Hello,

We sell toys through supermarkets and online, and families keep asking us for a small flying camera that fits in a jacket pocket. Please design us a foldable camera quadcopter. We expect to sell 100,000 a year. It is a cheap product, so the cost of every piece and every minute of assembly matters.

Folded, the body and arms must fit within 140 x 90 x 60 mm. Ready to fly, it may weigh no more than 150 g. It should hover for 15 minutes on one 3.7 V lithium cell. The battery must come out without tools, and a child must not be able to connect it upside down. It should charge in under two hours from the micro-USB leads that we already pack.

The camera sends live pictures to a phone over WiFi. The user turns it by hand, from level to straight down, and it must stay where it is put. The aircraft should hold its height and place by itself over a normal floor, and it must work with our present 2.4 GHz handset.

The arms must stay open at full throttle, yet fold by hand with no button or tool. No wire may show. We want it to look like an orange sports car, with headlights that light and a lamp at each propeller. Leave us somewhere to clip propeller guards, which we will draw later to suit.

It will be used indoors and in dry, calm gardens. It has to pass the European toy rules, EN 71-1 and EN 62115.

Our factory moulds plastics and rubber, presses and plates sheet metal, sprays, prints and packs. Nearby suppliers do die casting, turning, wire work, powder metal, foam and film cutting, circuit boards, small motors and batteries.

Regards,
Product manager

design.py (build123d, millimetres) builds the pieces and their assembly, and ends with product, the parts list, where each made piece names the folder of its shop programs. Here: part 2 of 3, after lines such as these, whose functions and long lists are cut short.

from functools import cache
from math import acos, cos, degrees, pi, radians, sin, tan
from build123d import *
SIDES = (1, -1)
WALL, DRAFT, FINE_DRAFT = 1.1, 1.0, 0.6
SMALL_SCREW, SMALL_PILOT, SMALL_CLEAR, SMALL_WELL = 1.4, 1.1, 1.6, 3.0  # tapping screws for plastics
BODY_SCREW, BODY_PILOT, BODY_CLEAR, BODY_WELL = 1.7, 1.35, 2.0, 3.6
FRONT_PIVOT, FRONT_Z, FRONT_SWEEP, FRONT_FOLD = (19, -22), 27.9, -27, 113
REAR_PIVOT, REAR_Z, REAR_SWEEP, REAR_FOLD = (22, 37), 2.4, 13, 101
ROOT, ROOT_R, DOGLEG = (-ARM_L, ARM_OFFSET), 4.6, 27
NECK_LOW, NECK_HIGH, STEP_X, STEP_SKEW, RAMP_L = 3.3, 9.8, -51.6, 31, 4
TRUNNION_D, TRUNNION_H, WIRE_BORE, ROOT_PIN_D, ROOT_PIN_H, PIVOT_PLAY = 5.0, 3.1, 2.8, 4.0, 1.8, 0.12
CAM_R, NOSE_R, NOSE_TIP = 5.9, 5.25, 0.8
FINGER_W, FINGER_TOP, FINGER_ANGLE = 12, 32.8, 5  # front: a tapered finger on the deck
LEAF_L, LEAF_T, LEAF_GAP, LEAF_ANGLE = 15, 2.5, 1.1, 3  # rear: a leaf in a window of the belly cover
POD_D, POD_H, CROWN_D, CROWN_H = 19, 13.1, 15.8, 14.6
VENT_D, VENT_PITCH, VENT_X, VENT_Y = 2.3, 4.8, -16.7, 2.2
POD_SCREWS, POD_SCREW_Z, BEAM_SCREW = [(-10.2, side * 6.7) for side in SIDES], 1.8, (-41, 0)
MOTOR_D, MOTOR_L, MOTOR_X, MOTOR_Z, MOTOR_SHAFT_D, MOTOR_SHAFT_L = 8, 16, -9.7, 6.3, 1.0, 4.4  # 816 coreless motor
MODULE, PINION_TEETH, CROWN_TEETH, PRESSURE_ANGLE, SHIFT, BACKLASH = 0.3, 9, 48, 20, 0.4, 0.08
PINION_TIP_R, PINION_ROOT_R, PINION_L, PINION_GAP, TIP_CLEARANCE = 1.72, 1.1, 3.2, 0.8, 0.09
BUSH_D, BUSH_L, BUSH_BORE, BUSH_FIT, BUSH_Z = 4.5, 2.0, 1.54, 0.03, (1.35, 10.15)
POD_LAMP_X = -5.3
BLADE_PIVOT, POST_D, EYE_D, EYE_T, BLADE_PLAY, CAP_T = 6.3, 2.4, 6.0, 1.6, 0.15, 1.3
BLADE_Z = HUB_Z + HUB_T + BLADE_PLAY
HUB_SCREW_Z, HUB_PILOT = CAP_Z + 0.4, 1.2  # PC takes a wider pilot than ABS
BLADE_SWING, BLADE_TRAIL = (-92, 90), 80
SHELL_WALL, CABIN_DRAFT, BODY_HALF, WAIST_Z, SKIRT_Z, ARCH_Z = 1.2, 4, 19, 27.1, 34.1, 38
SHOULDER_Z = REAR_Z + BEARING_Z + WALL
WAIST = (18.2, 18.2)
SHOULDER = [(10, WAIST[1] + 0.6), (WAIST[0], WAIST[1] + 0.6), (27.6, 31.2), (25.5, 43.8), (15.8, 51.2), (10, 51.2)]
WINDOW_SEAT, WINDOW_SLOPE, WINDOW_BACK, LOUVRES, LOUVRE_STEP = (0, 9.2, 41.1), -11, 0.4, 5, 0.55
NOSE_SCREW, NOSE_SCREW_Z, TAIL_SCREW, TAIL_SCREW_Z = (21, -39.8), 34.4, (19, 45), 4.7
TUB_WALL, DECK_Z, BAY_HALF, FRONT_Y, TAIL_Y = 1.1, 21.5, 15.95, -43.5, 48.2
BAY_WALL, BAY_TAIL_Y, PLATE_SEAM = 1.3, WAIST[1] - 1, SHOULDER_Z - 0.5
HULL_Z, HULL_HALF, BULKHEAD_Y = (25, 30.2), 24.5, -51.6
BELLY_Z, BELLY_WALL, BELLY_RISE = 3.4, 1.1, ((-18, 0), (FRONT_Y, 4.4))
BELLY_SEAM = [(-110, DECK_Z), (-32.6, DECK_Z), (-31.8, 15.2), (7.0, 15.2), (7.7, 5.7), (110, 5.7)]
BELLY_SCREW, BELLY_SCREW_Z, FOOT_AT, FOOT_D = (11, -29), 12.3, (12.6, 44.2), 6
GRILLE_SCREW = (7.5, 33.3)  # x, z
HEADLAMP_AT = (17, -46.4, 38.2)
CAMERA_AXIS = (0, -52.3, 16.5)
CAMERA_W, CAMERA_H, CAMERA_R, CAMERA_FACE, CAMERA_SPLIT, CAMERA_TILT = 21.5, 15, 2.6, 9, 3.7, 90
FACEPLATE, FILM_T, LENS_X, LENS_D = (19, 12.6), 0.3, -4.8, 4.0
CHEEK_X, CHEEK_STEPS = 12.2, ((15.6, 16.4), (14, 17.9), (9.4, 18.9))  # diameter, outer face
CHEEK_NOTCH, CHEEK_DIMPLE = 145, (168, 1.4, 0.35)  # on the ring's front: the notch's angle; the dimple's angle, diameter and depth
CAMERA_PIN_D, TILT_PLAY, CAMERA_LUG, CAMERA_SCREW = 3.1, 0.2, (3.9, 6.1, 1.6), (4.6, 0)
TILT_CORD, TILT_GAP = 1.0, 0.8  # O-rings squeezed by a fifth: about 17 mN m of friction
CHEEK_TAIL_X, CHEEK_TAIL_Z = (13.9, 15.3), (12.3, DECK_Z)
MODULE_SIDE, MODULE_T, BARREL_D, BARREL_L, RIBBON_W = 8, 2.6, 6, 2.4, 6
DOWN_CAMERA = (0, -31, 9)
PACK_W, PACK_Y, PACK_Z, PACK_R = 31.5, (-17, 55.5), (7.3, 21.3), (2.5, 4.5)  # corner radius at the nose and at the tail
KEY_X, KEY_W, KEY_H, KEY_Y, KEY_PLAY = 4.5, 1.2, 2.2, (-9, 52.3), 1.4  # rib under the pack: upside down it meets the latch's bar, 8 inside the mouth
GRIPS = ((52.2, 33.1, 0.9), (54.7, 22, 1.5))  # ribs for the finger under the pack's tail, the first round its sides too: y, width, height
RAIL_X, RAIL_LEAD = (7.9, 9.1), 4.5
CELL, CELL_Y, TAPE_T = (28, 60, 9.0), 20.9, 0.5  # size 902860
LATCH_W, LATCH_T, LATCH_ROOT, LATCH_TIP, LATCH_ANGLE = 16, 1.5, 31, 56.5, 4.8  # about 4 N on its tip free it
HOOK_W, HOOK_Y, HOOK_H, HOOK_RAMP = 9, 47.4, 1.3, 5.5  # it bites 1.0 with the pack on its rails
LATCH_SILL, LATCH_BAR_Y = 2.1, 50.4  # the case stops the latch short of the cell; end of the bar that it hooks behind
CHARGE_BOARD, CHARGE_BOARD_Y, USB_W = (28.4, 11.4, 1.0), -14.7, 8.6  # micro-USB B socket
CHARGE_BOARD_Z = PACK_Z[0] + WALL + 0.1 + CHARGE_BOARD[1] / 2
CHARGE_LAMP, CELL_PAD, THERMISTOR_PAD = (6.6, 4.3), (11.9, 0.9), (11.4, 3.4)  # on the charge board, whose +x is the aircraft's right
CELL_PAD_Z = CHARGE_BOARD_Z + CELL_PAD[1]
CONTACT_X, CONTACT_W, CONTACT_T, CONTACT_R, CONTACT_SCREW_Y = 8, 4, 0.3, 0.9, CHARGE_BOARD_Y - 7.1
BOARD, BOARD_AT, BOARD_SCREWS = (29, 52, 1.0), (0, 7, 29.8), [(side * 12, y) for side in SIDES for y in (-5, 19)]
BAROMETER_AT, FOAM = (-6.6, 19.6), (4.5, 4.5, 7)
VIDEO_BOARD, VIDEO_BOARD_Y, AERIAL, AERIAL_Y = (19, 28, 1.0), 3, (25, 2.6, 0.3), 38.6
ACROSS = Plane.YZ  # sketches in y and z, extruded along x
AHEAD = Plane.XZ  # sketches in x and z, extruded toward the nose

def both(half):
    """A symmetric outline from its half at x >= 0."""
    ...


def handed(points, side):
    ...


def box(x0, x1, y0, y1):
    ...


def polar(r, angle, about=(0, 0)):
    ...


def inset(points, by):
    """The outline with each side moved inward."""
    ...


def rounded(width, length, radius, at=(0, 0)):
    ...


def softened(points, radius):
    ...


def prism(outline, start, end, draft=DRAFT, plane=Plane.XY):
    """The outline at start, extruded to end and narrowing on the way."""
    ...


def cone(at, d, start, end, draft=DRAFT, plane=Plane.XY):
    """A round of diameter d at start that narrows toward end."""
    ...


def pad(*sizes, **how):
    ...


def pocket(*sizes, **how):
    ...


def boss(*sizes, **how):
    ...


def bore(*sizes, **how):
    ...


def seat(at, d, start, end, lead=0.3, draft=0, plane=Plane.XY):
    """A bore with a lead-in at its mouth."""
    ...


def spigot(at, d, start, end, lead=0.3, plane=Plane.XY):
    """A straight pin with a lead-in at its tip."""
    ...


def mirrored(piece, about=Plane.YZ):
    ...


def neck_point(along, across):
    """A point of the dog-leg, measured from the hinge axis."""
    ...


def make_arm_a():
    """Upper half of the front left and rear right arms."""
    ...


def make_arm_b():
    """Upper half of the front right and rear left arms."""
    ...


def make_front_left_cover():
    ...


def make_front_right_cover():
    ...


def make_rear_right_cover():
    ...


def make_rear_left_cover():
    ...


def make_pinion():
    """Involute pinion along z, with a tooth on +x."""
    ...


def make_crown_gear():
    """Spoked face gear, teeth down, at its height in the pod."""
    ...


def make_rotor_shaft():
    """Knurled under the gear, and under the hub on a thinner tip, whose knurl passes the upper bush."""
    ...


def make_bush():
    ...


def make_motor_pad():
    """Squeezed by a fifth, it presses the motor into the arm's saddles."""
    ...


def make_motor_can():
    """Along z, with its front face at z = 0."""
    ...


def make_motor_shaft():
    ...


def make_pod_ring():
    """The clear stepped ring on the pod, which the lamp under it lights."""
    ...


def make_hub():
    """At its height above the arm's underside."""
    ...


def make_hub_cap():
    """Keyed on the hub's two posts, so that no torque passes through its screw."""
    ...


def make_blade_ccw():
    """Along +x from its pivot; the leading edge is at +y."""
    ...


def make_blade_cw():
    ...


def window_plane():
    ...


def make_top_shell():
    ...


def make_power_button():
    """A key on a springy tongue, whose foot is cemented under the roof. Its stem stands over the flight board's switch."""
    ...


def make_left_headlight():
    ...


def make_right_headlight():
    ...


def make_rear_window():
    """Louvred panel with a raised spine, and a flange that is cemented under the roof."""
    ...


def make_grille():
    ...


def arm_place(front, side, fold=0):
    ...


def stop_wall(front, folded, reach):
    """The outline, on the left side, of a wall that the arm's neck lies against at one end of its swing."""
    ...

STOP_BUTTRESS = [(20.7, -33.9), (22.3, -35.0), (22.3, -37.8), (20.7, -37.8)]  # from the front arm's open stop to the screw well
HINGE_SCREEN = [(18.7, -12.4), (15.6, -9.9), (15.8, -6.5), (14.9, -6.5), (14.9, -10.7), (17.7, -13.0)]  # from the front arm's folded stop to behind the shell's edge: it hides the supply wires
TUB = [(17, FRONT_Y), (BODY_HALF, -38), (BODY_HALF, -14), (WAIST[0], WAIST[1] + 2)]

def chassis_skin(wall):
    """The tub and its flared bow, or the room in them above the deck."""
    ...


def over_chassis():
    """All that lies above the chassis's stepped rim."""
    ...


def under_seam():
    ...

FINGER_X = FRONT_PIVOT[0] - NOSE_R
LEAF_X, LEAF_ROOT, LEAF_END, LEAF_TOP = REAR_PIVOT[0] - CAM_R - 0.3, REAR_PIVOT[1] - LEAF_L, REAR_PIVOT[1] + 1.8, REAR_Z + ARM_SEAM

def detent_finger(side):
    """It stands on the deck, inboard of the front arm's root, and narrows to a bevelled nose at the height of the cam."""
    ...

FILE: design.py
@cache
def make_chassis():
    deck_top, shelf, plate_z, low = DECK_Z + WALL, FRONT_Z + NECK_LOW, SHOULDER_Z - WALL, BELLY_SEAM[-1][1]
    with BuildPart() as chassis:
        add(chassis_skin(0))
        add(chassis_skin(TUB_WALL), mode=Mode.SUBTRACT)
        add(over_chassis(), mode=Mode.SUBTRACT)
        for z in (deck_top, low - 1):
            pad(box(-BAY_HALF - BAY_WALL, BAY_HALF + BAY_WALL, BAY_TAIL_Y, TAIL_Y), PLATE_SEAM, z, FINE_DRAFT)
        for side in SIDES:  # rear arm pockets: roof plate, front wall, stops and screw pillar
            plate = [(BAY_HALF, WAIST[1] + 1), (WAIST[0], WAIST[1] + 1), *inset(SHOULDER, 0.3)[2:4], (19.2, TAIL_Y), (BAY_HALF, TAIL_Y)]
            pad(handed(plate, side), plate_z, SHOULDER_Z, 0)
            folded, opened = stop_wall(False, True, (0.6, 8.2))[:2], stop_wall(False, False, (-1.5, 5.8))[:2]
            pad(handed([(16.8, 19.4), (WAIST[0] - 0.1, 19.4), *folded[::-1], (16.8, folded[0][1])], side), plate_z, low - 1, FINE_DRAFT)
            pocket(softened(handed([(17.3, 20.9), (20.5, 27.6), (17.3, 33.3)], side), 0.75), low - 1, plate_z, FINE_DRAFT)
            pad(handed([(16.8, opened[0][1]), *opened, (19.4, TAIL_Y - 0.4), (16.8, TAIL_Y - 0.4)], side), plate_z, low - 1, FINE_DRAFT)
            tail, pivot = handed([TAIL_SCREW, REAR_PIVOT], side)
            bore(tail, BODY_CLEAR + 0.1, low - 1, SHOULDER_Z + 0.1, 0.5)
            pad(handed(box(BAY_HALF, REAR_PIVOT[0], REAR_PIVOT[1] - 4.5, REAR_PIVOT[1] + 4.5), side), SHOULDER_Z, SHOULDER_Z + 1.2, 0)
            seat(pivot, TRUNNION_D + PIVOT_PLAY, plate_z, SHOULDER_Z + 1.3, 0.1)
            bore(pivot, 2 * CAM_R + 0.5, low - 1, LEAF_TOP + 0.25, 0)  # room for the detent's cam and nose
            pocket(handed(box(BAY_HALF - 1, REAR_PIVOT[0], REAR_PIVOT[1] - 4, REAR_PIVOT[1] + 4), side), low - 1, LEAF_TOP + 0.25, 0)
        # Battery bay
        pocket(inset(both(TUB), 1.2), low - 2, DECK_Z, FINE_DRAFT)
        pocket(both([(BAY_HALF + 0.19, 0), (BAY_HALF + 0.19, TAIL_Y - 2), (BAY_HALF + 0.9, TAIL_Y + 1)]), low - 2, DECK_Z, FINE_DRAFT)
        add(under_seam(), mode=Mode.SUBTRACT)
        pad(both([(3, PACK_Y[0] - 0.1), (3, PACK_Y[0] - 5), (1.8, PACK_Y[0] - 5), (1.8, PACK_Y[0] - 1.3)]), DECK_Z, DECK_Z - 3, 0)  # stop with two gussets
        bar = [(HOOK_Y, DECK_Z), (LATCH_BAR_Y - 1.4, DECK_Z), (LATCH_BAR_Y, DECK_Z + WALL / 2), (LATCH_BAR_Y, deck_top),
               (HOOK_Y + 1.3, deck_top), (HOOK_Y + 1.3, deck_top + 1.5), (HOOK_Y, deck_top + 1.5)]  # with a lead-in, and a rib on its back
        pad(bar, -HOOK_W, HOOK_W, 0, ACROSS)
        pocket(box(-HOOK_W / 2 - 0.5, HOOK_W / 2 + 0.5, HOOK_Y - HOOK_RAMP - 0.8, HOOK_Y + 0.1), DECK_Z - 1, deck_top + 2, 0)
        pocket(rounded(RIBBON_W + 6, 9, 1, (0, -35)), DECK_Z - 1, deck_top + 1, 0)
        with Locations((0, 29)):  # windows that let the battery's warmth out
            with GridLocations(13, 0, 2, 1):
                pocket(rounded(10, 14, 2), DECK_Z - 1, deck_top + 1, 0)
        for side in SIDES:
            for y in (-12, 2):
                pad(handed(box(BAY_HALF, WAIST[0] - 0.4, y - 0.6, y + 0.6), side), DECK_Z, BELLY_SEAM[2][1] + 0.5, FINE_DRAFT)
            contact, belly = handed([(CONTACT_X, CONTACT_SCREW_Y), BELLY_SCREW], side)
            pocket(box(contact[0] - CONTACT_W / 2 - 0.2, contact[0] + CONTACT_W / 2 + 0.2, CHARGE_BOARD_Y - 4.1, CHARGE_BOARD_Y + 0.6), DECK_Z - 1, deck_top + 1, 0)
            boss(contact, 3.3, DECK_Z, DECK_Z - 3.6)
            bore(contact, SMALL_PILOT, deck_top, DECK_Z - 3.7, 0.5)
            boss(belly, 4.1, DECK_Z, BELLY_SCREW_Z + 1.2)
            bore(belly, BODY_PILOT, BELLY_SCREW_Z + 1.2, DECK_Z - 0.5, 0.5)
        # Above the deck: board posts, front arm sockets and stops, screw wells, lamp holders
        for at in BOARD_SCREWS:
            boss(at, 3.5, deck_top, BOARD_AT[2])
            bore(at, SMALL_PILOT, BOARD_AT[2], deck_top + 1, 0.5)
        with BuildPart(mode=Mode.PRIVATE) as fittings:
            for side in SIDES:
                nose, pivot, lamp = handed([NOSE_SCREW, FRONT_PIVOT, HEADLAMP_AT[:2]], side)
                boss(pivot, ROOT_PIN_D + 2.6, DECK_Z, shelf, FINE_DRAFT)
                boss(nose, BODY_WELL + 2.3, DECK_Z, NOSE_SCREW_Z + 1.2, FINE_DRAFT)
                for wall in (stop_wall(True, False, (4.2, 13)), stop_wall(True, True, (4.2, 8.2)), HINGE_SCREEN):
                    pad(handed(wall, side), shelf + 1.1, ARCH_Z - 0.4, FINE_DRAFT)
                    pad(handed(wall, side), shelf + 1.1, DECK_Z, -FINE_DRAFT)
                pad(handed(STOP_BUTTRESS, side), DECK_Z, NOSE_SCREW_Z + 1.2, FINE_DRAFT)
                pad(box(lamp[0] - 2.8, lamp[0] + 2.8, lamp[1] - 2.55, lamp[1] - 1.05), DECK_Z, HEADLAMP_AT[2], FINE_DRAFT)
                pad(handed(box(15.7, 17.1, 5, 9), side), DECK_Z, WAIST_Z + 1.5, FINE_DRAFT)  # tab that locates the shell
                pad(handed(box(16.5, 18.5, 5.1, 8.9), side), DECK_Z, WAIST_Z, FINE_DRAFT)
            add(chassis_skin(TUB_WALL / 2), mode=Mode.INTERSECT)
        add(fittings.part)
        for side in SIDES:
            nose, pivot, lamp, grille = handed([NOSE_SCREW, FRONT_PIVOT, HEADLAMP_AT[::2], GRILLE_SCREW], side)
            seat(pivot, ROOT_PIN_D + PIVOT_PLAY, shelf, shelf - 4, draft=FINE_DRAFT)
            add(detent_finger(side))
            bore(nose, BODY_WELL + 0.2, DECK_Z, NOSE_SCREW_Z, FINE_DRAFT)
            bore(nose, BODY_CLEAR, NOSE_SCREW_Z - 1, NOSE_SCREW_Z + 2, 0)
            bore(lamp, 3.1, -HEADLAMP_AT[1], 3 - HEADLAMP_AT[1], 0, AHEAD)
            pad(box(grille[0] - 2.6, grille[0] + 2.6, BULKHEAD_Y, BULKHEAD_Y + 1.1), SKIRT_Z, SKIRT_Z + 1.2, 0)
            pocket(rounded(SMALL_CLEAR, 6, 0.75, (grille[0], grille[1] + 3 - SMALL_CLEAR / 2)), -BULKHEAD_Y + 1, -BULKHEAD_Y - 2, 0, AHEAD)
    return chassis.part


BELLY_TAIL = [(WAIST[0] - 0.2, 19), (26.4, 32.5), (25.2, 43.6), (17.6, 49.8)]
HINGE_WEB = [(19.5, 37), (23.5, 37), (21.5, 45), (17.5, 45)]  # ties the rear arm's bearing to the tail screw


@cache
def belly_skin(wall):
    (level_y, _), (front_y, rise) = BELLY_RISE
    with BuildPart() as skin:
        pad(inset(both(TUB[:-1] + [(WAIST[0] - 0.7, BELLY_TAIL[-1][1])]), wall), WAIST_Z, 0, FINE_DRAFT)
        keel = [(front_y - 1, BELLY_Z + rise), (level_y, BELLY_Z), (60, BELLY_Z), (60, 40), (front_y - 1, 40)]
        add(prism([(y, z + wall) for y, z in keel], -30, 30, 0, ACROSS), mode=Mode.INTERSECT)
        bilge = [e for f in skin.faces() if f.normal_at().Z < -0.5 for e in f.edges() if abs(e.center().X) > 10]
        fillet(bilge, 2.1 - wall)
        pocket(box(-30, 30, BELLY_TAIL[0][1] + 6, 60), -1, 40, 0)
        pad(inset(both([(BODY_HALF - 3, 15)] + BELLY_TAIL), wall), BELLY_SEAM[-1][1] + wall, BELLY_Z + wall, 15)
    return skin.part


def belly_notches():
    """In the front wall: one for the camera's ribbon, and one for the tail of each cheek."""
    (inner, outer), (low, high) = CHEEK_TAIL_X, CHEEK_TAIL_Z
    slot = [(inner - 0.05, low), (outer + 0.05, low), (outer + 0.45, high), (inner - 0.45, high)]
    return [both([(RIBBON_W + 2.2, low), (RIBBON_W + 2.8, high)]), *(handed(slot, side) for side in SIDES)]


def leaf_plan():
    """The left rear detent's leaf, with its nose toward the hinge."""
    tip, y = REAR_PIVOT[0] - NOSE_R, REAR_PIVOT[1]
    nose = [(x, y + way * (NOSE_TIP / 2 + tip - x)) for way in (-1, 1) for x in (LEAF_X, tip)[::-way]]
    return [(LEAF_X - LEAF_T, LEAF_ROOT - 3), (LEAF_X, LEAF_ROOT - 3), *nose, (LEAF_X, LEAF_END), (LEAF_X - LEAF_T, LEAF_END)]


def leaf_window():
    inner, outer, nose, end = LEAF_X - LEAF_T - LEAF_GAP, LEAF_X + LEAF_GAP, REAR_PIVOT[0] - NOSE_R + LEAF_GAP, LEAF_END + LEAF_GAP
    return [(inner, LEAF_ROOT), (outer, LEAF_ROOT), (outer, REAR_PIVOT[1] - 3), (nose, REAR_PIVOT[1] - 2), (nose, end), (inner, end)]


def key_groove():
    """The notch in the tail's rim through which the pack's key passes."""
    half, floor = KEY_W / 2 + KEY_PLAY, BELLY_Z + BELLY_WALL
    return [(KEY_X + x, z) for x, z in both([(half, floor), (half + 0.2, BELLY_SEAM[-1][1] + 0.5)])]


@cache
def make_belly_cover():
    floor, low = BELLY_Z + BELLY_WALL, BELLY_SEAM[-1][1]
    with BuildPart() as fittings:
        for side in SIDES:
            front, tail, pivot = handed([BELLY_SCREW, TAIL_SCREW, REAR_PIVOT], side)
            boss(front, BODY_WELL + 2.4, BELLY_Z, BELLY_SCREW_Z + 1.2, FINE_DRAFT)
            boss(tail, BODY_WELL + 2.2, BELLY_Z, low, 0)
            bore(pivot, 2 * CAM_R + 0.5, low, low - 0.2, 0)
            boss(pivot, ROOT_PIN_D + 2.6, BELLY_Z, low, 0)
            pad(handed(HINGE_WEB, side), BELLY_Z, low - 0.2, 0)
            for x in ((CHEEK_TAIL_X[1] + 0.05, BODY_HALF), (CHEEK_TAIL_X[0] - 4, CHEEK_TAIL_X[0] - 0.05)):  # either side of the cheek's tail
                pad(handed(box(*x, FRONT_Y + 4.4, FRONT_Y + 5.9), side), BELLY_Z, DECK_Z - 2, FINE_DRAFT)
        pad(rounded(MODULE_SIDE + 2.4, MODULE_SIDE + 2.4, 1, DOWN_CAMERA[:2]), BELLY_Z, DOWN_CAMERA[2] + 1.2, FINE_DRAFT)
        add(belly_skin(BELLY_WALL / 2), mode=Mode.INTERSECT)
    with BuildPart() as belly:
        add(belly_skin(0))
        add(belly_skin(BELLY_WALL), mode=Mode.SUBTRACT)
        add(under_seam(), mode=Mode.INTERSECT)
        add(fittings.part)
        for side in SIDES:
            front, tail, pivot, foot = handed([BELLY_SCREW, TAIL_SCREW, REAR_PIVOT, FOOT_AT], side)
            # Battery rail with its lead-in, and the detent's leaf with the rib that steadies its root
            mouth, top = BELLY_TAIL[-1][1] - 0.6, PACK_Z[0] - 0.1
            pad([(PACK_Y[0], floor), (mouth, floor), (mouth, low - 0.1), (mouth - RAIL_LEAD, top), (PACK_Y[0], top)], side * RAIL_X[0], side * RAIL_X[1], 0, ACROSS)
            pocket(handed(leaf_window(), side), low + 0.5, BELLY_Z, 0)
            pad(handed(leaf_plan(), side), LEAF_TOP, BELLY_Z, -FINE_DRAFT)
            pad(handed(box(RAIL_X[1] - 0.1, LEAF_X - 0.5, LEAF_ROOT - WALL, LEAF_ROOT), side), floor, LEAF_TOP, 0)
            boss(foot, FOOT_D, BELLY_Z + 0.1, 0, 8)
            bore(foot, FOOT_D - 2, floor + 0.1, BELLY_WALL, 8)
            boss(front, BODY_WELL + 2.4, BELLY_Z + 2.9, BELLY_Z - 0.5, 2)
            bore(front, BODY_WELL + 0.2, BELLY_Z - 1, BELLY_SCREW_Z, FINE_DRAFT)
            bore(tail, BODY_WELL, BELLY_Z - 1, TAIL_SCREW_Z, 0)
            for at in (front, tail):
                bore(at, BODY_CLEAR, BELLY_Z, BELLY_SCREW_Z + 2, 0)
            seat(pivot, ROOT_PIN_D + PIVOT_PLAY, low, BELLY_Z - 1)
        for notch in belly_notches():
            pocket(notch, 1 - FRONT_Y, -FRONT_Y - 2, 0, AHEAD)
        pocket(key_groove(), 2 - BELLY_TAIL[-1][1], -BELLY_TAIL[-1][1] - 1, 0, AHEAD)
        # Seat of the downward camera, and air slots under the battery
        pocket(rounded(MODULE_SIDE + 0.2, MODULE_SIDE + 0.2, 0.2, DOWN_CAMERA[:2]), DOWN_CAMERA[2] + 2, DOWN_CAMERA[2], 0)
        bore(DOWN_CAMERA[:2], BARREL_D + 0.5, BELLY_Z, DOWN_CAMERA[2] + 0.1, FINE_DRAFT)
        with Locations((0, 12)):
            with GridLocations(4, 13, 3, 3):
                pocket(rounded(1.6, 9, 0.75), BELLY_Z - 1, floor + 0.1, 0)
    return belly.part


# Camera, drawn about its tilt axis

@cache
def camera_skin(wall):
    width, height, radius = CAMERA_W - 2 * wall, CAMERA_H - 2 * wall, CAMERA_R - wall
    with BuildPart() as skin:
        with BuildSketch(AHEAD):
            RectangleRounded(width, height, radius)
            split(bisect_by=Plane.XZ, keep=Keep.TOP)
        revolve(axis=Axis.X)
        split(bisect_by=AHEAD, keep=Keep.BOTTOM)
        pad(rounded(width, height, radius), 0, CAMERA_SPLIT, -FINE_DRAFT if wall else FINE_DRAFT, AHEAD)
    return skin.part


def ribbon_slot():
    """Round the back of the housing, so that the ribbon stays straight while the camera tilts."""
    return prism(box(LENS_X - RIBBON_W / 2 - 0.3, LENS_X + RIBBON_W / 2 + 0.3, -CAMERA_H / 2 - 1, 1.5), -CAMERA_H / 2 - 1, 0.6, FINE_DRAFT, AHEAD)


@cache
def make_camera_back():
    inner, outer, lug = CAMERA_LUG
    with BuildPart() as back:
        add(camera_skin(0))
        for side in SIDES:  # collar, trunnion and the lug that ends the tilt
            boss((0, 0), 7, side * (CAMERA_W / 2 - 0.5), side * (CHEEK_X - 0.1), 0, ACROSS)
            spigot((0, 0), CAMERA_PIN_D, side * (CHEEK_X - 0.1), side * (CHEEK_X + 4), plane=ACROSS)
            pad(box(-lug / 2, lug / 2, inner, outer), side * (CAMERA_W / 2 - 1), side * (CHEEK_X + 1.6), 0, ACROSS)
        add(camera_skin(1.1), mode=Mode.SUBTRACT)
        add(cone(CAMERA_SCREW, SMALL_WELL + 2.3, -CAMERA_H / 2, 1.2, FINE_DRAFT, AHEAD) & camera_skin(0.5))
        bore(CAMERA_SCREW, SMALL_WELL + 0.1, -CAMERA_H / 2 - 1, 0, FINE_DRAFT, AHEAD)
        bore(CAMERA_SCREW, SMALL_CLEAR, -1, 2, 0, AHEAD)
        add(ribbon_slot(), mode=Mode.SUBTRACT)
    return back.part


def faceplate_plan(grow=0):
    """Barrel-shaped, with rounded corners."""
    x, z = FACEPLATE[0] / 2 + grow, FACEPLATE[1] / 2 + grow
    with BuildSketch() as plan:
        with BuildLine():
            for side in SIDES:
                ThreePointArc((0.5 - x, side * (z - 0.5)), (0, side * z), (x - 0.5, side * (z - 0.5)))
                ThreePointArc((side * (x - 0.5), 0.5 - z), (side * x, 0), (side * (x - 0.5), z - 0.5))
        make_face()
        fillet(plan.vertices(), 1.4)
    return plan.face()


MODULE_FACE = CAMERA_FACE - 1.4 - BARREL_L


@cache
def make_camera_front():
    width, height = CAMERA_W - 0.1, CAMERA_H - 0.1
    with BuildPart() as front:
        pad(rounded(width, height, CAMERA_R), CAMERA_SPLIT, CAMERA_FACE, 2, AHEAD)
        fillet(front.edges().group_by(Axis.Y)[0], 0.8)
        pocket(faceplate_plan(0.1), CAMERA_FACE + 1, CAMERA_FACE - FILM_T, 0, AHEAD)
        pocket(rounded(width - 2.2, height - 2.2, CAMERA_R - 1.1), CAMERA_SPLIT, CAMERA_FACE - 1.4, 2, AHEAD)
        # Locating tabs, the module's seat and the screw boss
        for side in SIDES:
            pad(box(0.5, 7, side * 5.3, side * 6.8), CAMERA_FACE - 1.3, CAMERA_SPLIT, FINE_DRAFT, AHEAD)
            pad(box(0.6, 6.9, side * 5.35, side * 6.35), CAMERA_SPLIT, CAMERA_SPLIT - 1.2, 0, AHEAD)
        boss((LENS_X, 0), BARREL_D + 2.2, CAMERA_FACE - 1.3, MODULE_FACE, 0, AHEAD)
        seat((LENS_X, 0), BARREL_D + 0.15, MODULE_FACE, CAMERA_FACE - 1.4, 0.1, plane=AHEAD)
        bore((LENS_X, 0), LENS_D + 0.4, MODULE_FACE, CAMERA_FACE + 1, 0, AHEAD)
        boss(CAMERA_SCREW, 3.3, CAMERA_FACE - 1.3, 1.2, DRAFT, AHEAD)
        bore(CAMERA_SCREW, SMALL_PILOT, 1.2, CAMERA_FACE - 1.6, 0.5, AHEAD)
    return front.part


def make_faceplate():
    with BuildPart() as film:
        pad(faceplate_plan(), 0, FILM_T, 0)
        bore((LENS_X, 0), LENS_D, 0, FILM_T, 0)
    return film.part


@cache
def make_left_cheek():
    (ring_d, ring_x), (disc_d, disc_x), (cap_d, cap_x) = CHEEK_STEPS
    wall_y, (low, high), lug = FRONT_Y - CAMERA_AXIS[1], [z - CAMERA_AXIS[2] for z in CHEEK_TAIL_Z], CAMERA_LUG[2]
    with BuildPart() as cheek:
        for x in (CHEEK_X, ring_x):
            boss((0, 0), ring_d, CHEEK_TAIL_X[0], x, DRAFT, ACROSS)
        boss((0, 0), disc_d, ring_x, disc_x, 2, ACROSS)
        boss((0, 0), cap_d, disc_x, cap_x, 2, ACROSS)
        fillet([cheek.faces().filter_by(Plane.YZ).sort_by(Axis.X)[k].outer_wire().edge() for k in (1, 2, 3)], 0.5)
        pad([(2, low - 0.9), (wall_y, low), (wall_y, high), (2, high + 0.9)], CHEEK_TAIL_X[0], disc_x - 0.8, FINE_DRAFT, ACROSS)
        # The tail passes a slot in the belly cover and hooks behind its wall
        pad(box(wall_y - 1, wall_y + 6.2, low, high), *CHEEK_TAIL_X, 0, ACROSS)
        pad(box(wall_y + BELLY_WALL + 0.3, wall_y + BELLY_WALL + 1.5, low, high), CHEEK_TAIL_X[0], CHEEK_TAIL_X[0] - 1.3, 0, ACROSS)
        bore((0, 0), ring_d - 2.6, CHEEK_X, ring_x - 1.1, DRAFT, ACROSS)
        bore((0, 0), disc_d - 2.4, ring_x - 1.2, disc_x - 1.2, 2, ACROSS)
        # Bearing with the friction ring's seat, and the two tilt stops
        boss((0, 0), 7.1, disc_x - 1.1, CHEEK_X, DRAFT, ACROSS)
        pad(box(lug / 2 + 0.02, lug / 2 + 1.1, 2.8, 6.9), disc_x - 1.1, CHEEK_X + 0.2, 0.5, ACROSS)
        pad(box(-6.9, -2.8, -lug / 2 - 1.1, -lug / 2 - 0.02), disc_x - 1.1, CHEEK_X + 0.2, 0.5, ACROSS)
        seat((0, 0), CAMERA_PIN_D + 2 * TILT_GAP, CHEEK_X, CHEEK_X + 1.5, 0.1, plane=ACROSS)
        bore((0, 0), CAMERA_PIN_D + TILT_PLAY, CHEEK_X + 1, disc_x - 0.3, 0.5, ACROSS)
        pocket(rounded(2.4, 2.6, 0.95, polar(ring_d / 2 + 0.8, CHEEK_NOTCH)), CHEEK_TAIL_X[0], ring_x + 1, 0, ACROSS)
        angle, d, depth = CHEEK_DIMPLE
        bore((0, 0), d + 0.2, ring_d / 2 + 0.1, ring_d / 2 - depth, 45, Plane((CHEEK_TAIL_X[0], 0, 0), z_dir=(0, *polar(1, angle))))
    return cheek.part


def make_right_cheek():
    return mirrored(make_left_cheek())


def make_camera_module():
    """Sensor board, holder and lens barrel; it looks along +z from the holder's face."""
    with BuildPart() as module:
        pad(rounded(MODULE_SIDE, MODULE_SIDE, 0.4), 0, -MODULE_T, 0)
        spigot((0, 0), BARREL_D, 0, BARREL_L - 0.1)
        boss((0, 0), LENS_D - 0.4, BARREL_L - 0.1, BARREL_L + 1, 0)
    return module.part


# Battery

def pack_plan(wall):
    with BuildSketch() as plan:
        with Locations((0, sum(PACK_Y) / 2)):
            Rectangle(PACK_W - 2 * wall, PACK_Y[1] - PACK_Y[0] - 2 * wall)
        for end, radius in zip((0, -1), PACK_R):
            fillet(plan.vertices().group_by(Axis.Y)[end], max(radius - wall, 0.4))
    return plan.face()


def pack_notches():
    """Windows for the two contacts and room for the latch: each outline, the y of its wall, and the way out."""
    top, sill = PACK_Z[1] - WALL, PACK_Z[0] + 4
    window = [(CONTACT_X - 2.4, sill), (CONTACT_X + 2.4, sill), (CONTACT_X + 2.9, top), (CONTACT_X - 2.9, top)]
    latch = both([(LATCH_W / 2 + 0.5, PACK_Z[1] - LATCH_T - LATCH_SILL), (LATCH_W / 2 + 0.7, top)])
    return [*((handed(window, side), PACK_Y[0], -1) for side in SIDES), (latch, PACK_Y[1], 1)]


@cache
def make_battery_case():
    top, floor, half = PACK_Z[1] - WALL, PACK_Z[0] + WALL, PACK_W / 2 - 0.5
    slot, (nose, tail) = (CHARGE_BOARD_Y - 0.1, CHARGE_BOARD_Y + CHARGE_BOARD[2] + 0.1), (CELL_Y - side * (CELL[1] / 2 + 0.15) for side in SIDES)
    with BuildPart() as case:
        pad(pack_plan(0), top, PACK_Z[0], FINE_DRAFT)
        fillet(case.edges().group_by(Axis.Z)[0], 1)
        for y, width, height in GRIPS:
            pad(rounded(width, 1.4, 0.4, (0, y)), top if width > PACK_W else floor, PACK_Z[0] - height, FINE_DRAFT)
        key = [(KEY_Y[0], PACK_Z[0]), (KEY_Y[0], PACK_Z[0] - KEY_H + 0.5), (KEY_Y[0] + 1.5, PACK_Z[0] - KEY_H), (KEY_Y[1], PACK_Z[0] - KEY_H), (KEY_Y[1], PACK_Z[0])]
        pad(key, KEY_X - KEY_W / 2, KEY_X + KEY_W / 2, 0, ACROSS)
        pocket(pack_plan(WALL), top, floor, FINE_DRAFT)
        # The bulkhead keeps the cell off the charge board; the cell's leads pass over its low ends
        pad(box(-half, half, nose - 1.2, nose), floor, CELL_PAD_Z - 1.6, FINE_DRAFT)
        pad(box(-CELL_PAD[0] + 3, CELL_PAD[0] - 3, nose - 1.2, nose), floor, top, FINE_DRAFT)
        for side in SIDES:  # ribs that hold the charge board off the wall, clear of its solder joints, and stops behind the cell
            pad(handed(box(2.4, 3.6, PACK_Y[0] + 0.5, slot[0]), side), floor, top - 1, FINE_DRAFT)
            pad(handed(box(CHARGE_BOARD[0] / 2 - 0.7, half - 0.45, PACK_Y[0] + 0.9, slot[0]), side), floor, top - 1, FINE_DRAFT)
            pad(handed(box(CHARGE_BOARD[0] / 2 - 0.7, half, slot[1], slot[1] + 1.2), side), floor, top - 1, FINE_DRAFT)
            pad(handed(box(9.4, 10.8, tail, PACK_Y[1] - 0.5), side), floor, top - 3, FINE_DRAFT)
        for notch, y, way in pack_notches():
            pocket(notch, -y + way * 1.5, -y - way, 0, AHEAD)
    return case.part

@cache
def make_battery_lid():
    under, top = PACK_Z[1] - WALL, PACK_Z[1]
    with BuildPart() as lid:
        pad(pack_plan(0), under, top, 0)
        pocket([(PACK_Y[0] - 1.2, top - 0.8), (PACK_Y[0] + 1.2, top), (PACK_Y[0] - 1.2, top)], -PACK_W, PACK_W, 0, ACROSS)  # lead-in
        pad(box(-LATCH_W / 2 - 2.5, LATCH_W / 2 + 2.5, LATCH_ROOT - 4, LATCH_ROOT), under, top - LATCH_T, 0)
        pad(box(-LATCH_W / 2, LATCH_W / 2, LATCH_ROOT, LATCH_TIP), top - LATCH_T, top, 0)
        for side in SIDES:
            pad(handed(box(PACK_W / 2 - 2 * WALL - 0.1, PACK_W / 2 - WALL - 0.1, CELL_Y - CELL[1] / 2 + 1, PACK_Y[1] - PACK_R[1]), side), under, under - 0.9, 0)
            pocket(handed(box(LATCH_W / 2, LATCH_W / 2 + 1, LATCH_ROOT, PACK_Y[1] + 1), side), under - 1, top + 1, 0)
        for y, height in ((LATCH_TIP - 2.4, 0.5), (LATCH_TIP, 1)):  # ridges for the thumb
            pad(box(-LATCH_W / 2, LATCH_W / 2, y - 1.2, y), top, top + height, 0)
        pad([(HOOK_Y - HOOK_RAMP - 0.5, top), (HOOK_Y - 0.5, top + HOOK_H), (HOOK_Y, top + HOOK_H), (HOOK_Y, top)], -HOOK_W / 2, HOOK_W / 2, 0, ACROSS)
        pocket(rounded(USB_W, 3.6, 0.8, (0, CHARGE_BOARD_Y + 2.4)), under - 1, top + 1, 0)
        bore((-CHARGE_LAMP[0], CHARGE_BOARD_Y + 1.8), 1.4, under - 1, top + 1, 0)
    return lid.part


def make_cell():
    with BuildPart() as cell:
        Box(*CELL, align=(Align.CENTER, Align.CENTER, Align.MIN))
        fillet(cell.edges().filter_by(Axis.Y), 2)
    return cell.part


def make_tape():
    """Double-sided foam pad under the cell and under the video board."""
    with BuildPart() as tape:
        pad(rounded(16, 24, 1), 0, TAPE_T, 0)
    return tape.part


def make_charge_board():
    with BuildPart() as board:
        pad(rounded(*CHARGE_BOARD[:2], 1), 0, CHARGE_BOARD[2], 0)
    return board.part


CONTACT_FOOT, CONTACT_LEGS = 9.0, ((-90, 4), (42, 3.4), (-84, 1.4))  # each bend's angle, and the flat after it
CONTACT_FREE = 6  # degrees that the leg is bent further than it is drawn: its nose presses on the latched pack's land with about 2 N
CONTACT_HOLES = ((1.8, 1.2), (5.8, SMALL_CLEAR))  # for the lead and the screw: from the foot's end, diameter


@cache
def make_contact():
    """Spring contact: its foot runs along +x on z = 0, and its leg hangs down with a nose toward +x."""
    with BuildPart() as contact:
        with BuildSketch(AHEAD.offset(-CONTACT_W / 2)):
            with BuildLine():
                edge = Line((0, CONTACT_T / 2), (CONTACT_FOOT, CONTACT_T / 2))
                for angle, flat in CONTACT_LEGS:
                    edge = JernArc(edge @ 1, edge % 1, CONTACT_R + CONTACT_T / 2, angle)
                    edge = Line(edge @ 1, edge @ 1 + (edge % 1) * flat)
            trace(line_width=CONTACT_T)
        extrude(amount=CONTACT_W, dir=(0, -1, 0))
        for x, d in CONTACT_HOLES:
            bore((x, 0), d, -0.1, CONTACT_T + 0.1, 0)
    return contact.part


# Boards, lamps and standard parts

def make_flight_board():
    with BuildPart() as board:
        pad(rounded(*BOARD[:2], 2), 0, BOARD[2], 0)
        for x, y in BOARD_SCREWS:
            bore((x, y - BOARD_AT[1]), SMALL_CLEAR, 0, BOARD[2], 0)
    return board.part


def make_barometer_foam():
    """Open-cell block that shields the sensor from the rotors' wash. Its adhesive face, on z = 0, is stuck under the rear window, and its dry end presses on the sensor."""
    with BuildPart() as foam:
        pad(rounded(*FOAM[:2], 1), 0, FOAM[2], 0)
    return foam.part


def make_video_board():
    with BuildPart() as board:
        pad(rounded(*VIDEO_BOARD[:2], 1), 0, VIDEO_BOARD[2], 0)
        pad(box(-4, 4, -4, 4), VIDEO_BOARD[2], VIDEO_BOARD[2] + 0.9, 0)  # video processor
        pad(box(-8, -2, 6, 12), VIDEO_BOARD[2], VIDEO_BOARD[2] + 1.6, 0)  # radio under its shield
        pad(box(1, 8, 10, 14), VIDEO_BOARD[2], VIDEO_BOARD[2] + 2, 0)  # supply and serial socket
        for side in SIDES:  # ribbon sockets
            pad(handed(box(0.5, 8, -14, -10.5), side), VIDEO_BOARD[2], VIDEO_BOARD[2] + 1.2, 0)
    return board.part


def make_aerial():
    with BuildPart() as strip:
        pad(rounded(*AERIAL[:2], 0.5), 0, AERIAL[2], 0)
    return strip.part


def make_headlamp():
    """3 mm LED: flange on z = 0, leads below."""
    with BuildPart() as lamp:
        boss((0, 0), 3.0, 0, 5.2, 0)
        fillet(lamp.edges().sort_by(Axis.Z)[-1], 1.45)
        boss((0, 0), 3.8, 0, 1, 0)
        pad(box(-1.5, 1.5, -0.25, 0.25), 0, -4, 0)
    return lamp.part


def make_pod_lamp():
    """1.8 mm LED: its shoulder on z = 0."""
    with BuildPart() as lamp:
        boss((0, 0), 1.8, 0, 1.3, 0)
        fillet(lamp.edges().sort_by(Axis.Z)[-1], 0.85)
        pad(box(-1.1, 1.1, -1.6, 1.6), 0, -1.4, 0)
    return lamp.part


def make_o_ring(inside, cord):
    with BuildPart() as ring:
        Torus((inside + cord) / 2, cord / 2)
    return ring.part


def make_screw(d, length):
    """Pan-head tapping screw with a cross recess."""
    with BuildPart() as screw:
        boss((0, 0), 1.9 * d, 0, 0.8 * d, 0)
        fillet(screw.edges().sort_by(Axis.Z)[-1], 0.35 * d)
        boss((0, 0), d, 0, 0.8 * d - length, 0)
        boss((0, 0), d, 0.8 * d - length, -length, 26)
        with PolarLocations(0, 2, angular_range=180):
            pocket(box(-0.5 * d, 0.5 * d, -0.1 * d, 0.1 * d), 0.8 * d, 0.4 * d, 0)
    return screw.part


# Where things stand

CORNERS = {"front left": (True, 1), "rear right": (False, -1), "front right": (True, -1), "rear left": (False, 1)}  # two clockwise rotors, then two anticlockwise
HUB_ANGLES = {"front left": 130, "rear right": 55, "front right": 84, "rear left": 22}
BLADE_ANGLES = {"front left": (-20, 48), "rear right": (-5, 53), "front right": (-13, -21), "rear left": (0, 10)}
ARMS = {corner: arm_place(*where) for corner, where in CORNERS.items()}
HANDS = {corner: side if front else -side for corner, (front, side) in CORNERS.items()}
CLOCKWISE, ANTICLOCKWISE = list(CORNERS)[:2], list(CORNERS)[2:]
HUBS = {corner: Pos(arm.position) * Rot(0, 0, HUB_ANGLES[corner]) for corner, arm in ARMS.items()}
BLADES = {corner: [hub * Rot(0, 0, 180 * k) * Pos(BLADE_PIVOT, 0, BLADE_Z) * Rot(0, 0, angle) for k, angle in enumerate(BLADE_ANGLES[corner])] for corner, hub in HUBS.items()}
MOTOR = Pos(MOTOR_X, 0, MOTOR_Z) * Rot(0, 90, 0)
CAMERA = Pos(CAMERA_AXIS)
FORWARD, REARWARD, DOWNWARD = Rot(90, 0, 0), Rot(-90, 0, 0), Rot(180, 0, 0)
CONTACTS = [Pos(side * CONTACT_X, CONTACT_SCREW_Y, DECK_Z + WALL) * Rot(0, 0, 90) * Pos(-CONTACT_HOLES[1][0], 0) for side in SIDES]
CHARGE_BOARD_AT = Pos(0, CHARGE_BOARD_Y, CHARGE_BOARD_Z) * Rot(-90, 0, 0) * Rot(0, 0, 180)
VIDEO_Z, BOARD_TOP = DECK_Z + WALL + TAPE_T, BOARD_AT[2] + BOARD[2]
GEAR_RATIO = CROWN_TEETH / PINION_TEETH

FOAM_SEAT = window_plane().offset(-WINDOW_BACK)
FOAM_AT = Pos(FOAM_SEAT.intersect(Axis((*BAROMETER_AT, BOARD_TOP + 1), FOAM_SEAT.z_dir))) * Rot(180 + WINDOW_SLOPE, 0, 0)

# Sockets and wire pads of the flight board
ARM_SOCKET, ARM_PITCH, SOCKET_MOUTH = (9.2, 22.8), 1.2, 2.6  # Molex Pico-EZmate, four ways: from the board's middle, and on to where the wires leave
END_SOCKET, END_PITCH = 22.9, 1.0  # JST SH, four ways: headlights ahead, video board behind
SUPPLY_PAD, AERIAL_PAD = (1.7, -10.4), (-13.2, 14)


def spot(place, *point):
    return (place * Pos(*point)).position


def heading(place, *way):
    return (spot(place, *way) - place.position).normalized()


def lead(d, colour, *stations):
    """A wire through (body, point) or (body, point, direction)."""
    points = [Vector(station[1]) for station in stations]
    through = []
    for k, station in enumerate(stations):
        near = [(b - a).normalized() for a, b in zip(points[max(k - 1, 0):k + 1], points[max(k - 1, 0) + 1:k + 2])]
        way = Vector(station[2]) if len(station) > 2 else sum(near, Vector())
        through.append([station[0], list(points[k]), list(way.normalized())])
    return {"d": d, "finish": colour + " plastic", "through": through}


def arm_leads(corner):
    """Two motor wires and two lamp wires: along the arm, up through the hinge axis and in a slack loop to the arm's plug."""
    (front, side), place, hand, body = CORNERS[corner], ARMS[corner], HANDS[corner], corner + " arm"
    on_arm = lambda x, y, z, *way: (body, spot(place, x, hand * y, z), *(heading(place, a, hand * b, c) for a, b, c in way))
    inward, up = (*polar(-1, -DOGLEG), 0), (0, 0, 1)
    leads = []
    for motor in (True, False):
        for k, across in enumerate(SIDES):
            if motor:
                run = [on_arm(MOTOR_X - MOTOR_L, across * 2.5, MOTOR_Z, (-1, 0, 0)), on_arm(BEAM_SCREW[0], across * 2.7, 5.8, (-1, 0, 0))]
            else:
                run = [on_arm(POD_LAMP_X, across * 1.2, CROWN_H - WALL - 1.4, (-1, across, -1.2)), on_arm(-10, across * 2.9, 10.6, (-1, 0, 0)),
                       on_arm(MOTOR_X - MOTOR_L, across * 2.9, 10.4, (-1, 0, 0)), on_arm(BEAM_SCREW[0], across * 2.7, 7.6, (-1, 0, -0.1))]
            z, off = (5.4, -0.45) if motor else (6.6, 0.6)
            run += [on_arm(-55, across * 1.1, z + 0.1, (-1, 0, 0)), on_arm(*neck_point(3.4, across * 0.5), z, inward),
                    on_arm(*neck_point(off, across * 0.5), z + 3.4 - off, up), on_arm(*neck_point(off, across * 0.5), NECK_HIGH + TRUNNION_H - 1.2, up)]
            top, pivot, way = run[-1][1], Vector(*(FRONT_PIVOT if front else REAR_PIVOT)), 1 if front else -1
            dx, dy, pin = side * top.X - pivot.X, top.Y - pivot.Y, (k if motor else k + 2) - 1.5
            x, y, z = ARM_SOCKET[0] + side * way * pin * ARM_PITCH, BOARD_AT[1] - way * (ARM_SOCKET[1] + SOCKET_MOUTH), BOARD_TOP + 0.8
            if front:
                loop = [((pivot.X - 4.2 + dx, pivot.Y + dy * 1.4, top.Z + 4.1 + dx / 2), (-1, 0, 0)), ((ARM_SOCKET[0] + side * pin * 0.7, y - 5.5, z + 8.5), (-0.2, -0.7, -1)),
                        ((x, y - 5.5, z + 2.6), (0, 0.7, -1)), ((x, y, z), (0, 1, 0))]
            else:
                lane = pivot.Y + 1.1 * side * pin
                loop = [((pivot.X - 1.6 + dx, (lane + top.Y) / 2, top.Z + 5.3), (-0.45, 0, 1)), ((16.4, lane, DECK_Z + 1.95), (-1, 0.1, 0.3)),
                        ((x, y + 5.4, z - 3.9), (-0.4, -0.2, 1)), ((x, y, z), (0, -1, 0))]
            run += [("body", (side * p[0], *p[1:]), (side * w[0], *w[1:])) for p, w in loop]
            colours = (("red", "blue") if corner in CLOCKWISE else ("white", "black")) if motor else ("red", "green")
            leads.append(lead(0.8 if motor else 0.5, colours[k], *run))
    return leads


def body_leads():
    leads, down, up, aft = [], (0, 0, -1), (0, 0, 1), (0, 1, 0)
    for side, contact, colour in zip(SIDES, CONTACTS, ("red", "black")):
        foot, pad_at = spot(contact, CONTACT_HOLES[0][0], 0, CONTACT_T), (side * SUPPLY_PAD[0], SUPPLY_PAD[1])
        leads.append(lead(1.6, colour, ("body", foot, up), ("body", foot + (-2 * side, 0.3, 8), (-side * 0.2, 0.1, 1)),
                          ("body", (side * 3.4, -18, BOARD_TOP + 7.5), (-side * 0.2, 1, 0)), ("body", (*pad_at, BOARD_TOP), down)))
        cell_pad = spot(CHARGE_BOARD_AT, -side * CELL_PAD[0], CELL_PAD[1], CHARGE_BOARD[2])
        leads.append(lead(1.6, colour, ("battery", (cell_pad.X, CELL_Y - CELL[1] / 2, cell_pad.Z), (0, -1, 0)), ("battery", cell_pad, (0, -1, 0))))
        for leg, pin, colour in zip((1.27, -1.27), (1.5, 0.5), ("red", "green")):
            start, x = Vector(side * (HEADLAMP_AT[0] + leg), HEADLAMP_AT[1] + 4, HEADLAMP_AT[2]), side * pin * END_PITCH
            leads.append(lead(0.5, colour, ("body", start, (-side * 0.6, 1, 0)), ("body", (x + side * 4, -32, 36.5)),
                              ("body", (x, BOARD_AT[1] - END_SOCKET - SOCKET_MOUTH, BOARD_TOP + 1.4), aft)))
    sense_pad = spot(CHARGE_BOARD_AT, *THERMISTOR_PAD, CHARGE_BOARD[2])
    leads.append(lead(0.5, "white", ("battery", (sense_pad.X, CELL_Y - CELL[1] / 2, sense_pad.Z - 0.5), (0, -1, 0)), ("battery", sense_pad, (0, -1, 0))))
    video_end, socket_z, mouth = VIDEO_BOARD_Y + VIDEO_BOARD[1] / 2, VIDEO_Z + VIDEO_BOARD[2], BOARD_AT[1] + END_SOCKET + SOCKET_MOUTH
    for k, colour in enumerate(("red", "black", "yellow", "white")):
        x = (1.5 - k) * END_PITCH
        leads.append(lead(0.6, colour, ("body", (x, mouth, BOARD_TOP + 1.4), aft), ("body", (x, mouth + 4, BOARD_AT[2] - 1), down),
                          ("body", (x + 0.5, mouth - 0.5, socket_z + 1.2), (0, -1, 0)), ("body", (x + 4.5, video_end, socket_z + 1), (0, -1, 0))))
    video_start = video_end - VIDEO_BOARD[1]
    for x, z, start in ((-1, 0, [("camera", spot(CAMERA, LENS_X, MODULE_T - MODULE_FACE, 0), aft), ("body", (LENS_X, CAMERA_AXIS[1] + 5, CAMERA_AXIS[2] - 0.6), aft),
                                 ("body", (-3.4, FRONT_Y + 2, CAMERA_AXIS[2] + 0.4), (0.2, 1, 0.5))]),
                        (1, 0.4, [("body", (0, DOWN_CAMERA[1], DOWN_CAMERA[2] + MODULE_T), up)])):
        leads.append(lead(0.2, "black", *start, ("body", (x * 1.5, -36 + x, DECK_Z + 0.5), (0, 0.3, 1)), ("body", (x * 1.5, -30, socket_z + 0.6 + z), aft),
                          ("body", (x * 4.2, video_start, socket_z + 0.6), aft)))
    leads.append(lead(0.6, "grey", ("body", (*AERIAL_PAD, BOARD_TOP), up), ("body", (AERIAL_PAD[0] + 0.5, AERIAL_PAD[1] - 4, BOARD_TOP + 7), (0, -1, 0.3)),
                      ("body", (AERIAL_PAD[0] + 5, -12, BOARD_TOP + 11), (0.2, -1, 0))))  # quarter-wave aerial for 2.4 GHz
    leads.append(lead(0.8, "black", ("body", (-5, video_end - 2, socket_z + 0.5), aft), ("body", (-5.5, 30, socket_z + 1.2), aft),
                      ("body", (-5, AERIAL_Y, DECK_Z + WALL + AERIAL[2] + 0.4), (0.3, 1, -0.2))))  # coaxial lead of the WiFi aerial
    return leads


def named(piece, *numbers):
    return [f"{piece}-{n}" for n in numbers]


def put(copies, way=None, travel=20):
    return {"put": [copies] if isinstance(copies, str) else copies, **({"from": list(way), "travel": travel} if way else {})}


UP, DOWN, FORE, AFT = (0, 0, 1), (0, 0, -1), (0, -1, 0), (0, 1, 0)


def detent_spring(front, side):
    """The part of the chassis or the belly cover that an arm's cam bends inward."""
    if front:
        reach, root = FINGER_W / 2 + 0.3, DECK_Z + WALL
        x = sorted(side * x for x in (FINGER_X - WALL - 0.3, FINGER_X + 0.3))
        return {"of": "Chassis-1", "box": [[x[0], FRONT_PIVOT[1] - reach, root + 0.05], [x[1], FRONT_PIVOT[1] + reach, FINGER_TOP + 0.3]],
                "at": [side * (FINGER_X - WALL / 2), FRONT_PIVOT[1], root], "axis": [0, -side, 0], "range": [0, FINGER_ANGLE]}
    x = sorted(side * x for x in (LEAF_X - LEAF_T - 0.5, LEAF_X + LEAF_GAP - 0.03))
    return {"of": "Belly cover-1", "box": [[x[0], LEAF_ROOT + 0.05, BELLY_Z - 0.3], [x[1], LEAF_END + 0.5, LEAF_TOP + 0.3]],
            "at": [side * (LEAF_X - LEAF_T / 2), LEAF_ROOT, (BELLY_Z + LEAF_TOP) / 2], "axis": [0, 0, side], "range": [0, LEAF_ANGLE]}


def corner_unit(n, corner):
    """The bodies, joins, joints, gearing and assembly of one arm with its rotor."""
    (front, side), place, hand = CORNERS[corner], ARMS[corner], HANDS[corner]
    turn, twin = ("CW", n) if corner in CLOCKWISE else ("CCW", n - 2)
    arm, cover = f"Arm {'A' if hand > 0 else 'B'}-{twin}", f"{corner.capitalize()} arm cover-1"
    can, spindle = f"Motor {turn}-{twin}", f"Motor shaft {turn}-{twin}"
    pinion, gear, shaft, hub, cap, hub_screw, ring, lamp, rubber = (f"{piece}-{n}" for piece in (
        "Pinion", "Crown gear", "Rotor shaft", "Propeller hub", "Hub cap", "Hub screw", "Pod ring", "Pod LED", "Motor pad"))
    bushes, screws = named("Bush", 2 * n - 1, 2 * n), named("Arm screw", 3 * n - 2, 3 * n - 1, 3 * n)
    blades = named(f"Propeller blade {turn}", 2 * twin - 1, 2 * twin)
    fold, rotor, motor, outward = f"{corner} fold", f"{corner} rotor", f"{corner} motor", heading(place, 1, 0, 0)
    swing = FRONT_FOLD if front else REAR_FOLD
    blade_ranges = [[hand * -end - angle for end in BLADE_SWING][::-hand] for angle in BLADE_ANGLES[corner]]
    detent = {"name": f"{corner} detent", **detent_spring(front, side)}
    return {
        "bodies": {f"{corner} arm": [arm, cover, can, rubber, ring, lamp, *bushes, *screws], motor: [spindle, pinion], rotor: [shaft, gear, hub, cap, hub_screw],
                   **{f"{corner} blade {k}": [blade] for k, blade in enumerate(blades, 1)}},
        "joins": [[bushes[0], cover, "press"], [bushes[1], arm, "press"], [pinion, spindle, "press"],
                  [gear, shaft, "press"], [hub, shaft, "press"], [ring, arm, "glue"], [lamp, arm, "glue"], [rubber, cover, "glue"]],
        "joints": [
            {"name": fold, "type": "hinge", "on": "body", "moves": f"{corner} arm", "at": list(spot(place, ROOT[0], hand * ROOT[1], NECK_HIGH)), "axis": [0, 0, hand],
             "range": [0, swing], "after": {**stowed(corner), **({**stowed(behind(corner)), behind(corner) + " fold": REAR_FOLD} if front else trailing(corner))},
             "holds_by": [detent["name"], cover]},
            {"name": rotor, "type": "hinge", "on": f"{corner} arm", "moves": rotor, "at": list(spot(place, 0, 0, MOTOR_Z)), "axis": [0, 0, -hand]},
            {"name": motor, "type": "hinge", "on": f"{corner} arm", "moves": motor, "at": list(spot(place, MOTOR_X, 0, MOTOR_Z)), "axis": list(outward * -hand)},
            *[{"name": f"{corner} blade {k}", "type": "hinge", "on": rotor, "moves": f"{corner} blade {k}", "at": list(at.position), "axis": [0, 0, 1],
               "range": ends, "holds_by": "load"} for k, (at, ends) in enumerate(zip(BLADES[corner], blade_ranges), 1)]],
        "limbs": [detent],
        "followers": [{"joint": detent["name"], "between": [detent["name"], cover], "toward": -1}],
        "stops": [*[{"joint": fold, "at": end, "between": [arm, "Chassis-1"]} for end in (0, swing)],
                  *[{"joint": f"{corner} blade {k}", "at": end, "between": [blade, hub]} for k, (blade, ends) in enumerate(zip(blades, blade_ranges), 1) for end in ends]],
        "couples": [{"follows": motor, "drive": rotor, "ratio": GEAR_RATIO, "between": [pinion, gear]}],
        # At the motor 0.9 mN m lasting, and 2 mN m peak at the board's limit of 3.7 A; 85 % through the gears. The rotors hover at 7,600 rpm and 1.2 A each;
        # a full cell turns them at 9,400 rpm and 1.9 A for 205 g of lift in all, and one at 3.7 V gives 170 g.
        "drives": [{"joint": rotor, "by": [can, spindle], "rated": 0.004, "peak": 0.009, "speed": 56400, "brake": False}],
        "order": [
            {"group": f"{corner} gear", "steps": [put(shaft), put(gear, DOWN)]},
            {"group": motor, "steps": [put([can, spindle]), put(pinion, outward, 10)]},
            {"group": f"{corner} cover", "steps": [put(cover), put(bushes[0], UP), put(rubber, UP)]},
            {"group": f"{corner} arm", "steps": [
                put(arm), put(bushes[1], DOWN), put(lamp, DOWN), put(f"@{corner} gear", DOWN), put(f"@{motor}", DOWN), put(f"@{corner} cover", DOWN), put(screws, DOWN, 40),
                put(ring, UP), put(hub, UP), put(blades, UP), put(cap, UP), put(hub_screw, UP)]}]}


def behind(corner):
    return corner.replace("front", "rear")


def stowed(corner):
    """Joint values that lay a propeller straight along its arm."""
    along = ARMS[corner].orientation.Z - HUB_ANGLES[corner]
    return {f"{corner} rotor": round(-HANDS[corner] * along) % 360, **straight(corner)}


def trailing(corner):
    """A rear arm passes the front leg with its outer blade swung back."""
    front, side = CORNERS[corner]
    return {} if front else {f"{corner} blade 1": side * BLADE_TRAIL - BLADE_ANGLES[corner][0]}


def straight(corner):
    return {f"{corner} blade {k}": -angle for k, angle in enumerate(BLADE_ANGLES[corner], 1)}


def for_all(values):
    return {name: value for corner in CORNERS for name, value in values(corner).items()}


if __name__ == "__main__":
    arm_a, arm_b, can, spindle, pinion, gear, shaft, bush = make_arm_a(), make_arm_b(), make_motor_can(), make_motor_shaft(), make_pinion(), make_crown_gear(), make_rotor_shaft(), make_bush()
    pod_ring, hub, cap, blade_cw, blade_ccw, pod_lamp, headlamp = make_pod_ring(), make_hub(), make_hub_cap(), make_blade_cw(), make_blade_ccw(), make_pod_lamp(), make_headlamp()
    module, contact, tape, tilt_ring, motor_pad = make_camera_module(), make_contact(), make_tape(), make_o_ring(3, TILT_CORD), make_motor_pad()
    short_screw, long_screw, body_screw, tail_screw = make_screw(SMALL_SCREW, 4), make_screw(SMALL_SCREW, 6), make_screw(BODY_SCREW, 6), make_screw(BODY_SCREW, 14)

    assembly = Compound(children=[
        Location() * make_chassis(),  # Chassis-1
        Location() * make_belly_cover(),  # Belly cover-1
        Location() * make_top_shell(),  # Top shell-1
        Location() * make_power_button(),  # Power button-1
        Location() * make_rear_window(),  # Rear window-1
        Location() * make_left_headlight(),  # Left headlight lens-1
        Location() * make_right_headlight(),  # Right headlight lens-1
        Location() * make_grille(),  # Nose grille-1
        *[Pos(side * GRILLE_SCREW[0], BULKHEAD_Y + 1.1, GRILLE_SCREW[1]) * REARWARD * long_screw for side in SIDES],  # Grille screw
        *[Pos(side * x, y, z) * DOWNWARD * body_screw for (x, y), z in ((BELLY_SCREW, BELLY_SCREW_Z), (NOSE_SCREW, NOSE_SCREW_Z)) for side in SIDES],  # Body screw
        *[Pos(side * TAIL_SCREW[0], TAIL_SCREW[1], TAIL_SCREW_Z) * DOWNWARD * tail_screw for side in SIDES],  # Tail screw
        *[Pos(side * HEADLAMP_AT[0], *HEADLAMP_AT[1:]) * FORWARD * headlamp for side in SIDES],  # Headlight LED
        Pos(BOARD_AT) * make_flight_board(),  # Flight board-1
        *[Pos(*at, BOARD_TOP) * short_screw for at in BOARD_SCREWS],  # Board screw
        FOAM_AT * make_barometer_foam(),  # Barometer foam-1
        Pos(0, VIDEO_BOARD_Y, VIDEO_Z) * make_video_board(),  # WiFi video board-1
        Pos(0, VIDEO_BOARD_Y, DECK_Z + WALL) * tape,  # Foam tape-1
        Pos(0, AERIAL_Y, DECK_Z + WALL) * make_aerial(),  # WiFi aerial-1
        *[place * contact for place in CONTACTS],  # Battery contact
        *[Pos(side * CONTACT_X, CONTACT_SCREW_Y, DECK_Z + WALL + CONTACT_T) * short_screw for side in SIDES],  # Contact screw
        Pos(DOWN_CAMERA) * DOWNWARD * module,  # Downward camera-1
        CAMERA * make_left_cheek(),  # Left camera cheek-1
        CAMERA * make_right_cheek(),  # Right camera cheek-1
        CAMERA * make_camera_back(),  # Camera back-1
        CAMERA * make_camera_front(),  # Camera front-1
        CAMERA * Pos(0, FILM_T - CAMERA_FACE) * FORWARD * make_faceplate(),  # Camera faceplate-1
        CAMERA * Pos(LENS_X, -MODULE_FACE) * FORWARD * module,  # Front camera-1
        CAMERA * Pos(CAMERA_SCREW[0], 0, CAMERA_SCREW[1]) * REARWARD * long_screw,  # Camera screw-1
        *[CAMERA * Pos(side * (CHEEK_X + 0.8), 0) * Rot(0, 90, 0) * tilt_ring for side in SIDES],  # Tilt friction ring
        Location() * make_battery_case(),  # Battery case-1
        Location() * make_battery_lid(),  # Battery lid-1
        Pos(0, CELL_Y, PACK_Z[0] + WALL + TAPE_T) * make_cell(),  # Battery cell-1
        Pos(0, CELL_Y, PACK_Z[0] + WALL) * tape,  # Foam tape-2
        CHARGE_BOARD_AT * make_charge_board(),  # Charge board-1
        *[ARMS[corner] * arm_a for corner in CLOCKWISE],  # Arm A
        *[ARMS[corner] * arm_b for corner in ANTICLOCKWISE],  # Arm B
        ARMS["front left"] * make_front_left_cover(),  # Front left arm cover-1
        ARMS["front right"] * make_front_right_cover(),  # Front right arm cover-1
        ARMS["rear left"] * make_rear_left_cover(),  # Rear left arm cover-1
        ARMS["rear right"] * make_rear_right_cover(),  # Rear right arm cover-1
        *[arm * Pos(*at, POD_SCREW_Z) * DOWNWARD * long_screw for arm in ARMS.values() for at in (*POD_SCREWS, BEAM_SCREW)],  # Arm screw
        *[arm * Pos(VENT_X, 0, WALL) * motor_pad for arm in ARMS.values()],  # Motor pad
        *[ARMS[corner] * MOTOR * can for corner in CLOCKWISE],  # Motor CW
        *[ARMS[corner] * MOTOR * can for corner in ANTICLOCKWISE],  # Motor CCW
        *[ARMS[corner] * MOTOR * spindle for corner in CLOCKWISE],  # Motor shaft CW
        *[ARMS[corner] * MOTOR * spindle for corner in ANTICLOCKWISE],  # Motor shaft CCW
        *[arm * MOTOR * Pos(0, 0, PINION_GAP) * pinion for arm in ARMS.values()],  # Pinion
        *[arm * gear for arm in ARMS.values()],  # Crown gear
        *[arm * shaft for arm in ARMS.values()],  # Rotor shaft
        *[arm * Pos(0, 0, z) * bush for arm in ARMS.values() for z in BUSH_Z],  # Bush
        *[arm * Pos(POD_LAMP_X, 0, CROWN_H - WALL) * pod_lamp for arm in ARMS.values()],  # Pod LED
        *[arm * Pos(0, 0, CROWN_H) * pod_ring for arm in ARMS.values()],  # Pod ring
        *[place * hub for place in HUBS.values()],  # Propeller hub
        *[place * cap for place in HUBS.values()],  # Hub cap
        *[place * Pos(0, 0, HUB_SCREW_Z) * short_screw for place in HUBS.values()],  # Hub screw
        *[place * blade_cw for corner in CLOCKWISE for place in BLADES[corner]],  # Propeller blade CW
        *[place * blade_ccw for corner in ANTICLOCKWISE for place in BLADES[corner]],  # Propeller blade CCW
    ])

    BLACK, ORANGE = "#1d1e20 plastic", "#ec4d22 plastic"
    units = [corner_unit(n, corner) for n, corner in enumerate(CORNERS, 1)]
    from_units = lambda word: [item for unit in units for item in unit[word]]
    made = lambda folder, material="ABS", finish=BLACK, **more: {"folder": folder, "material": material, "finish": finish, **more}
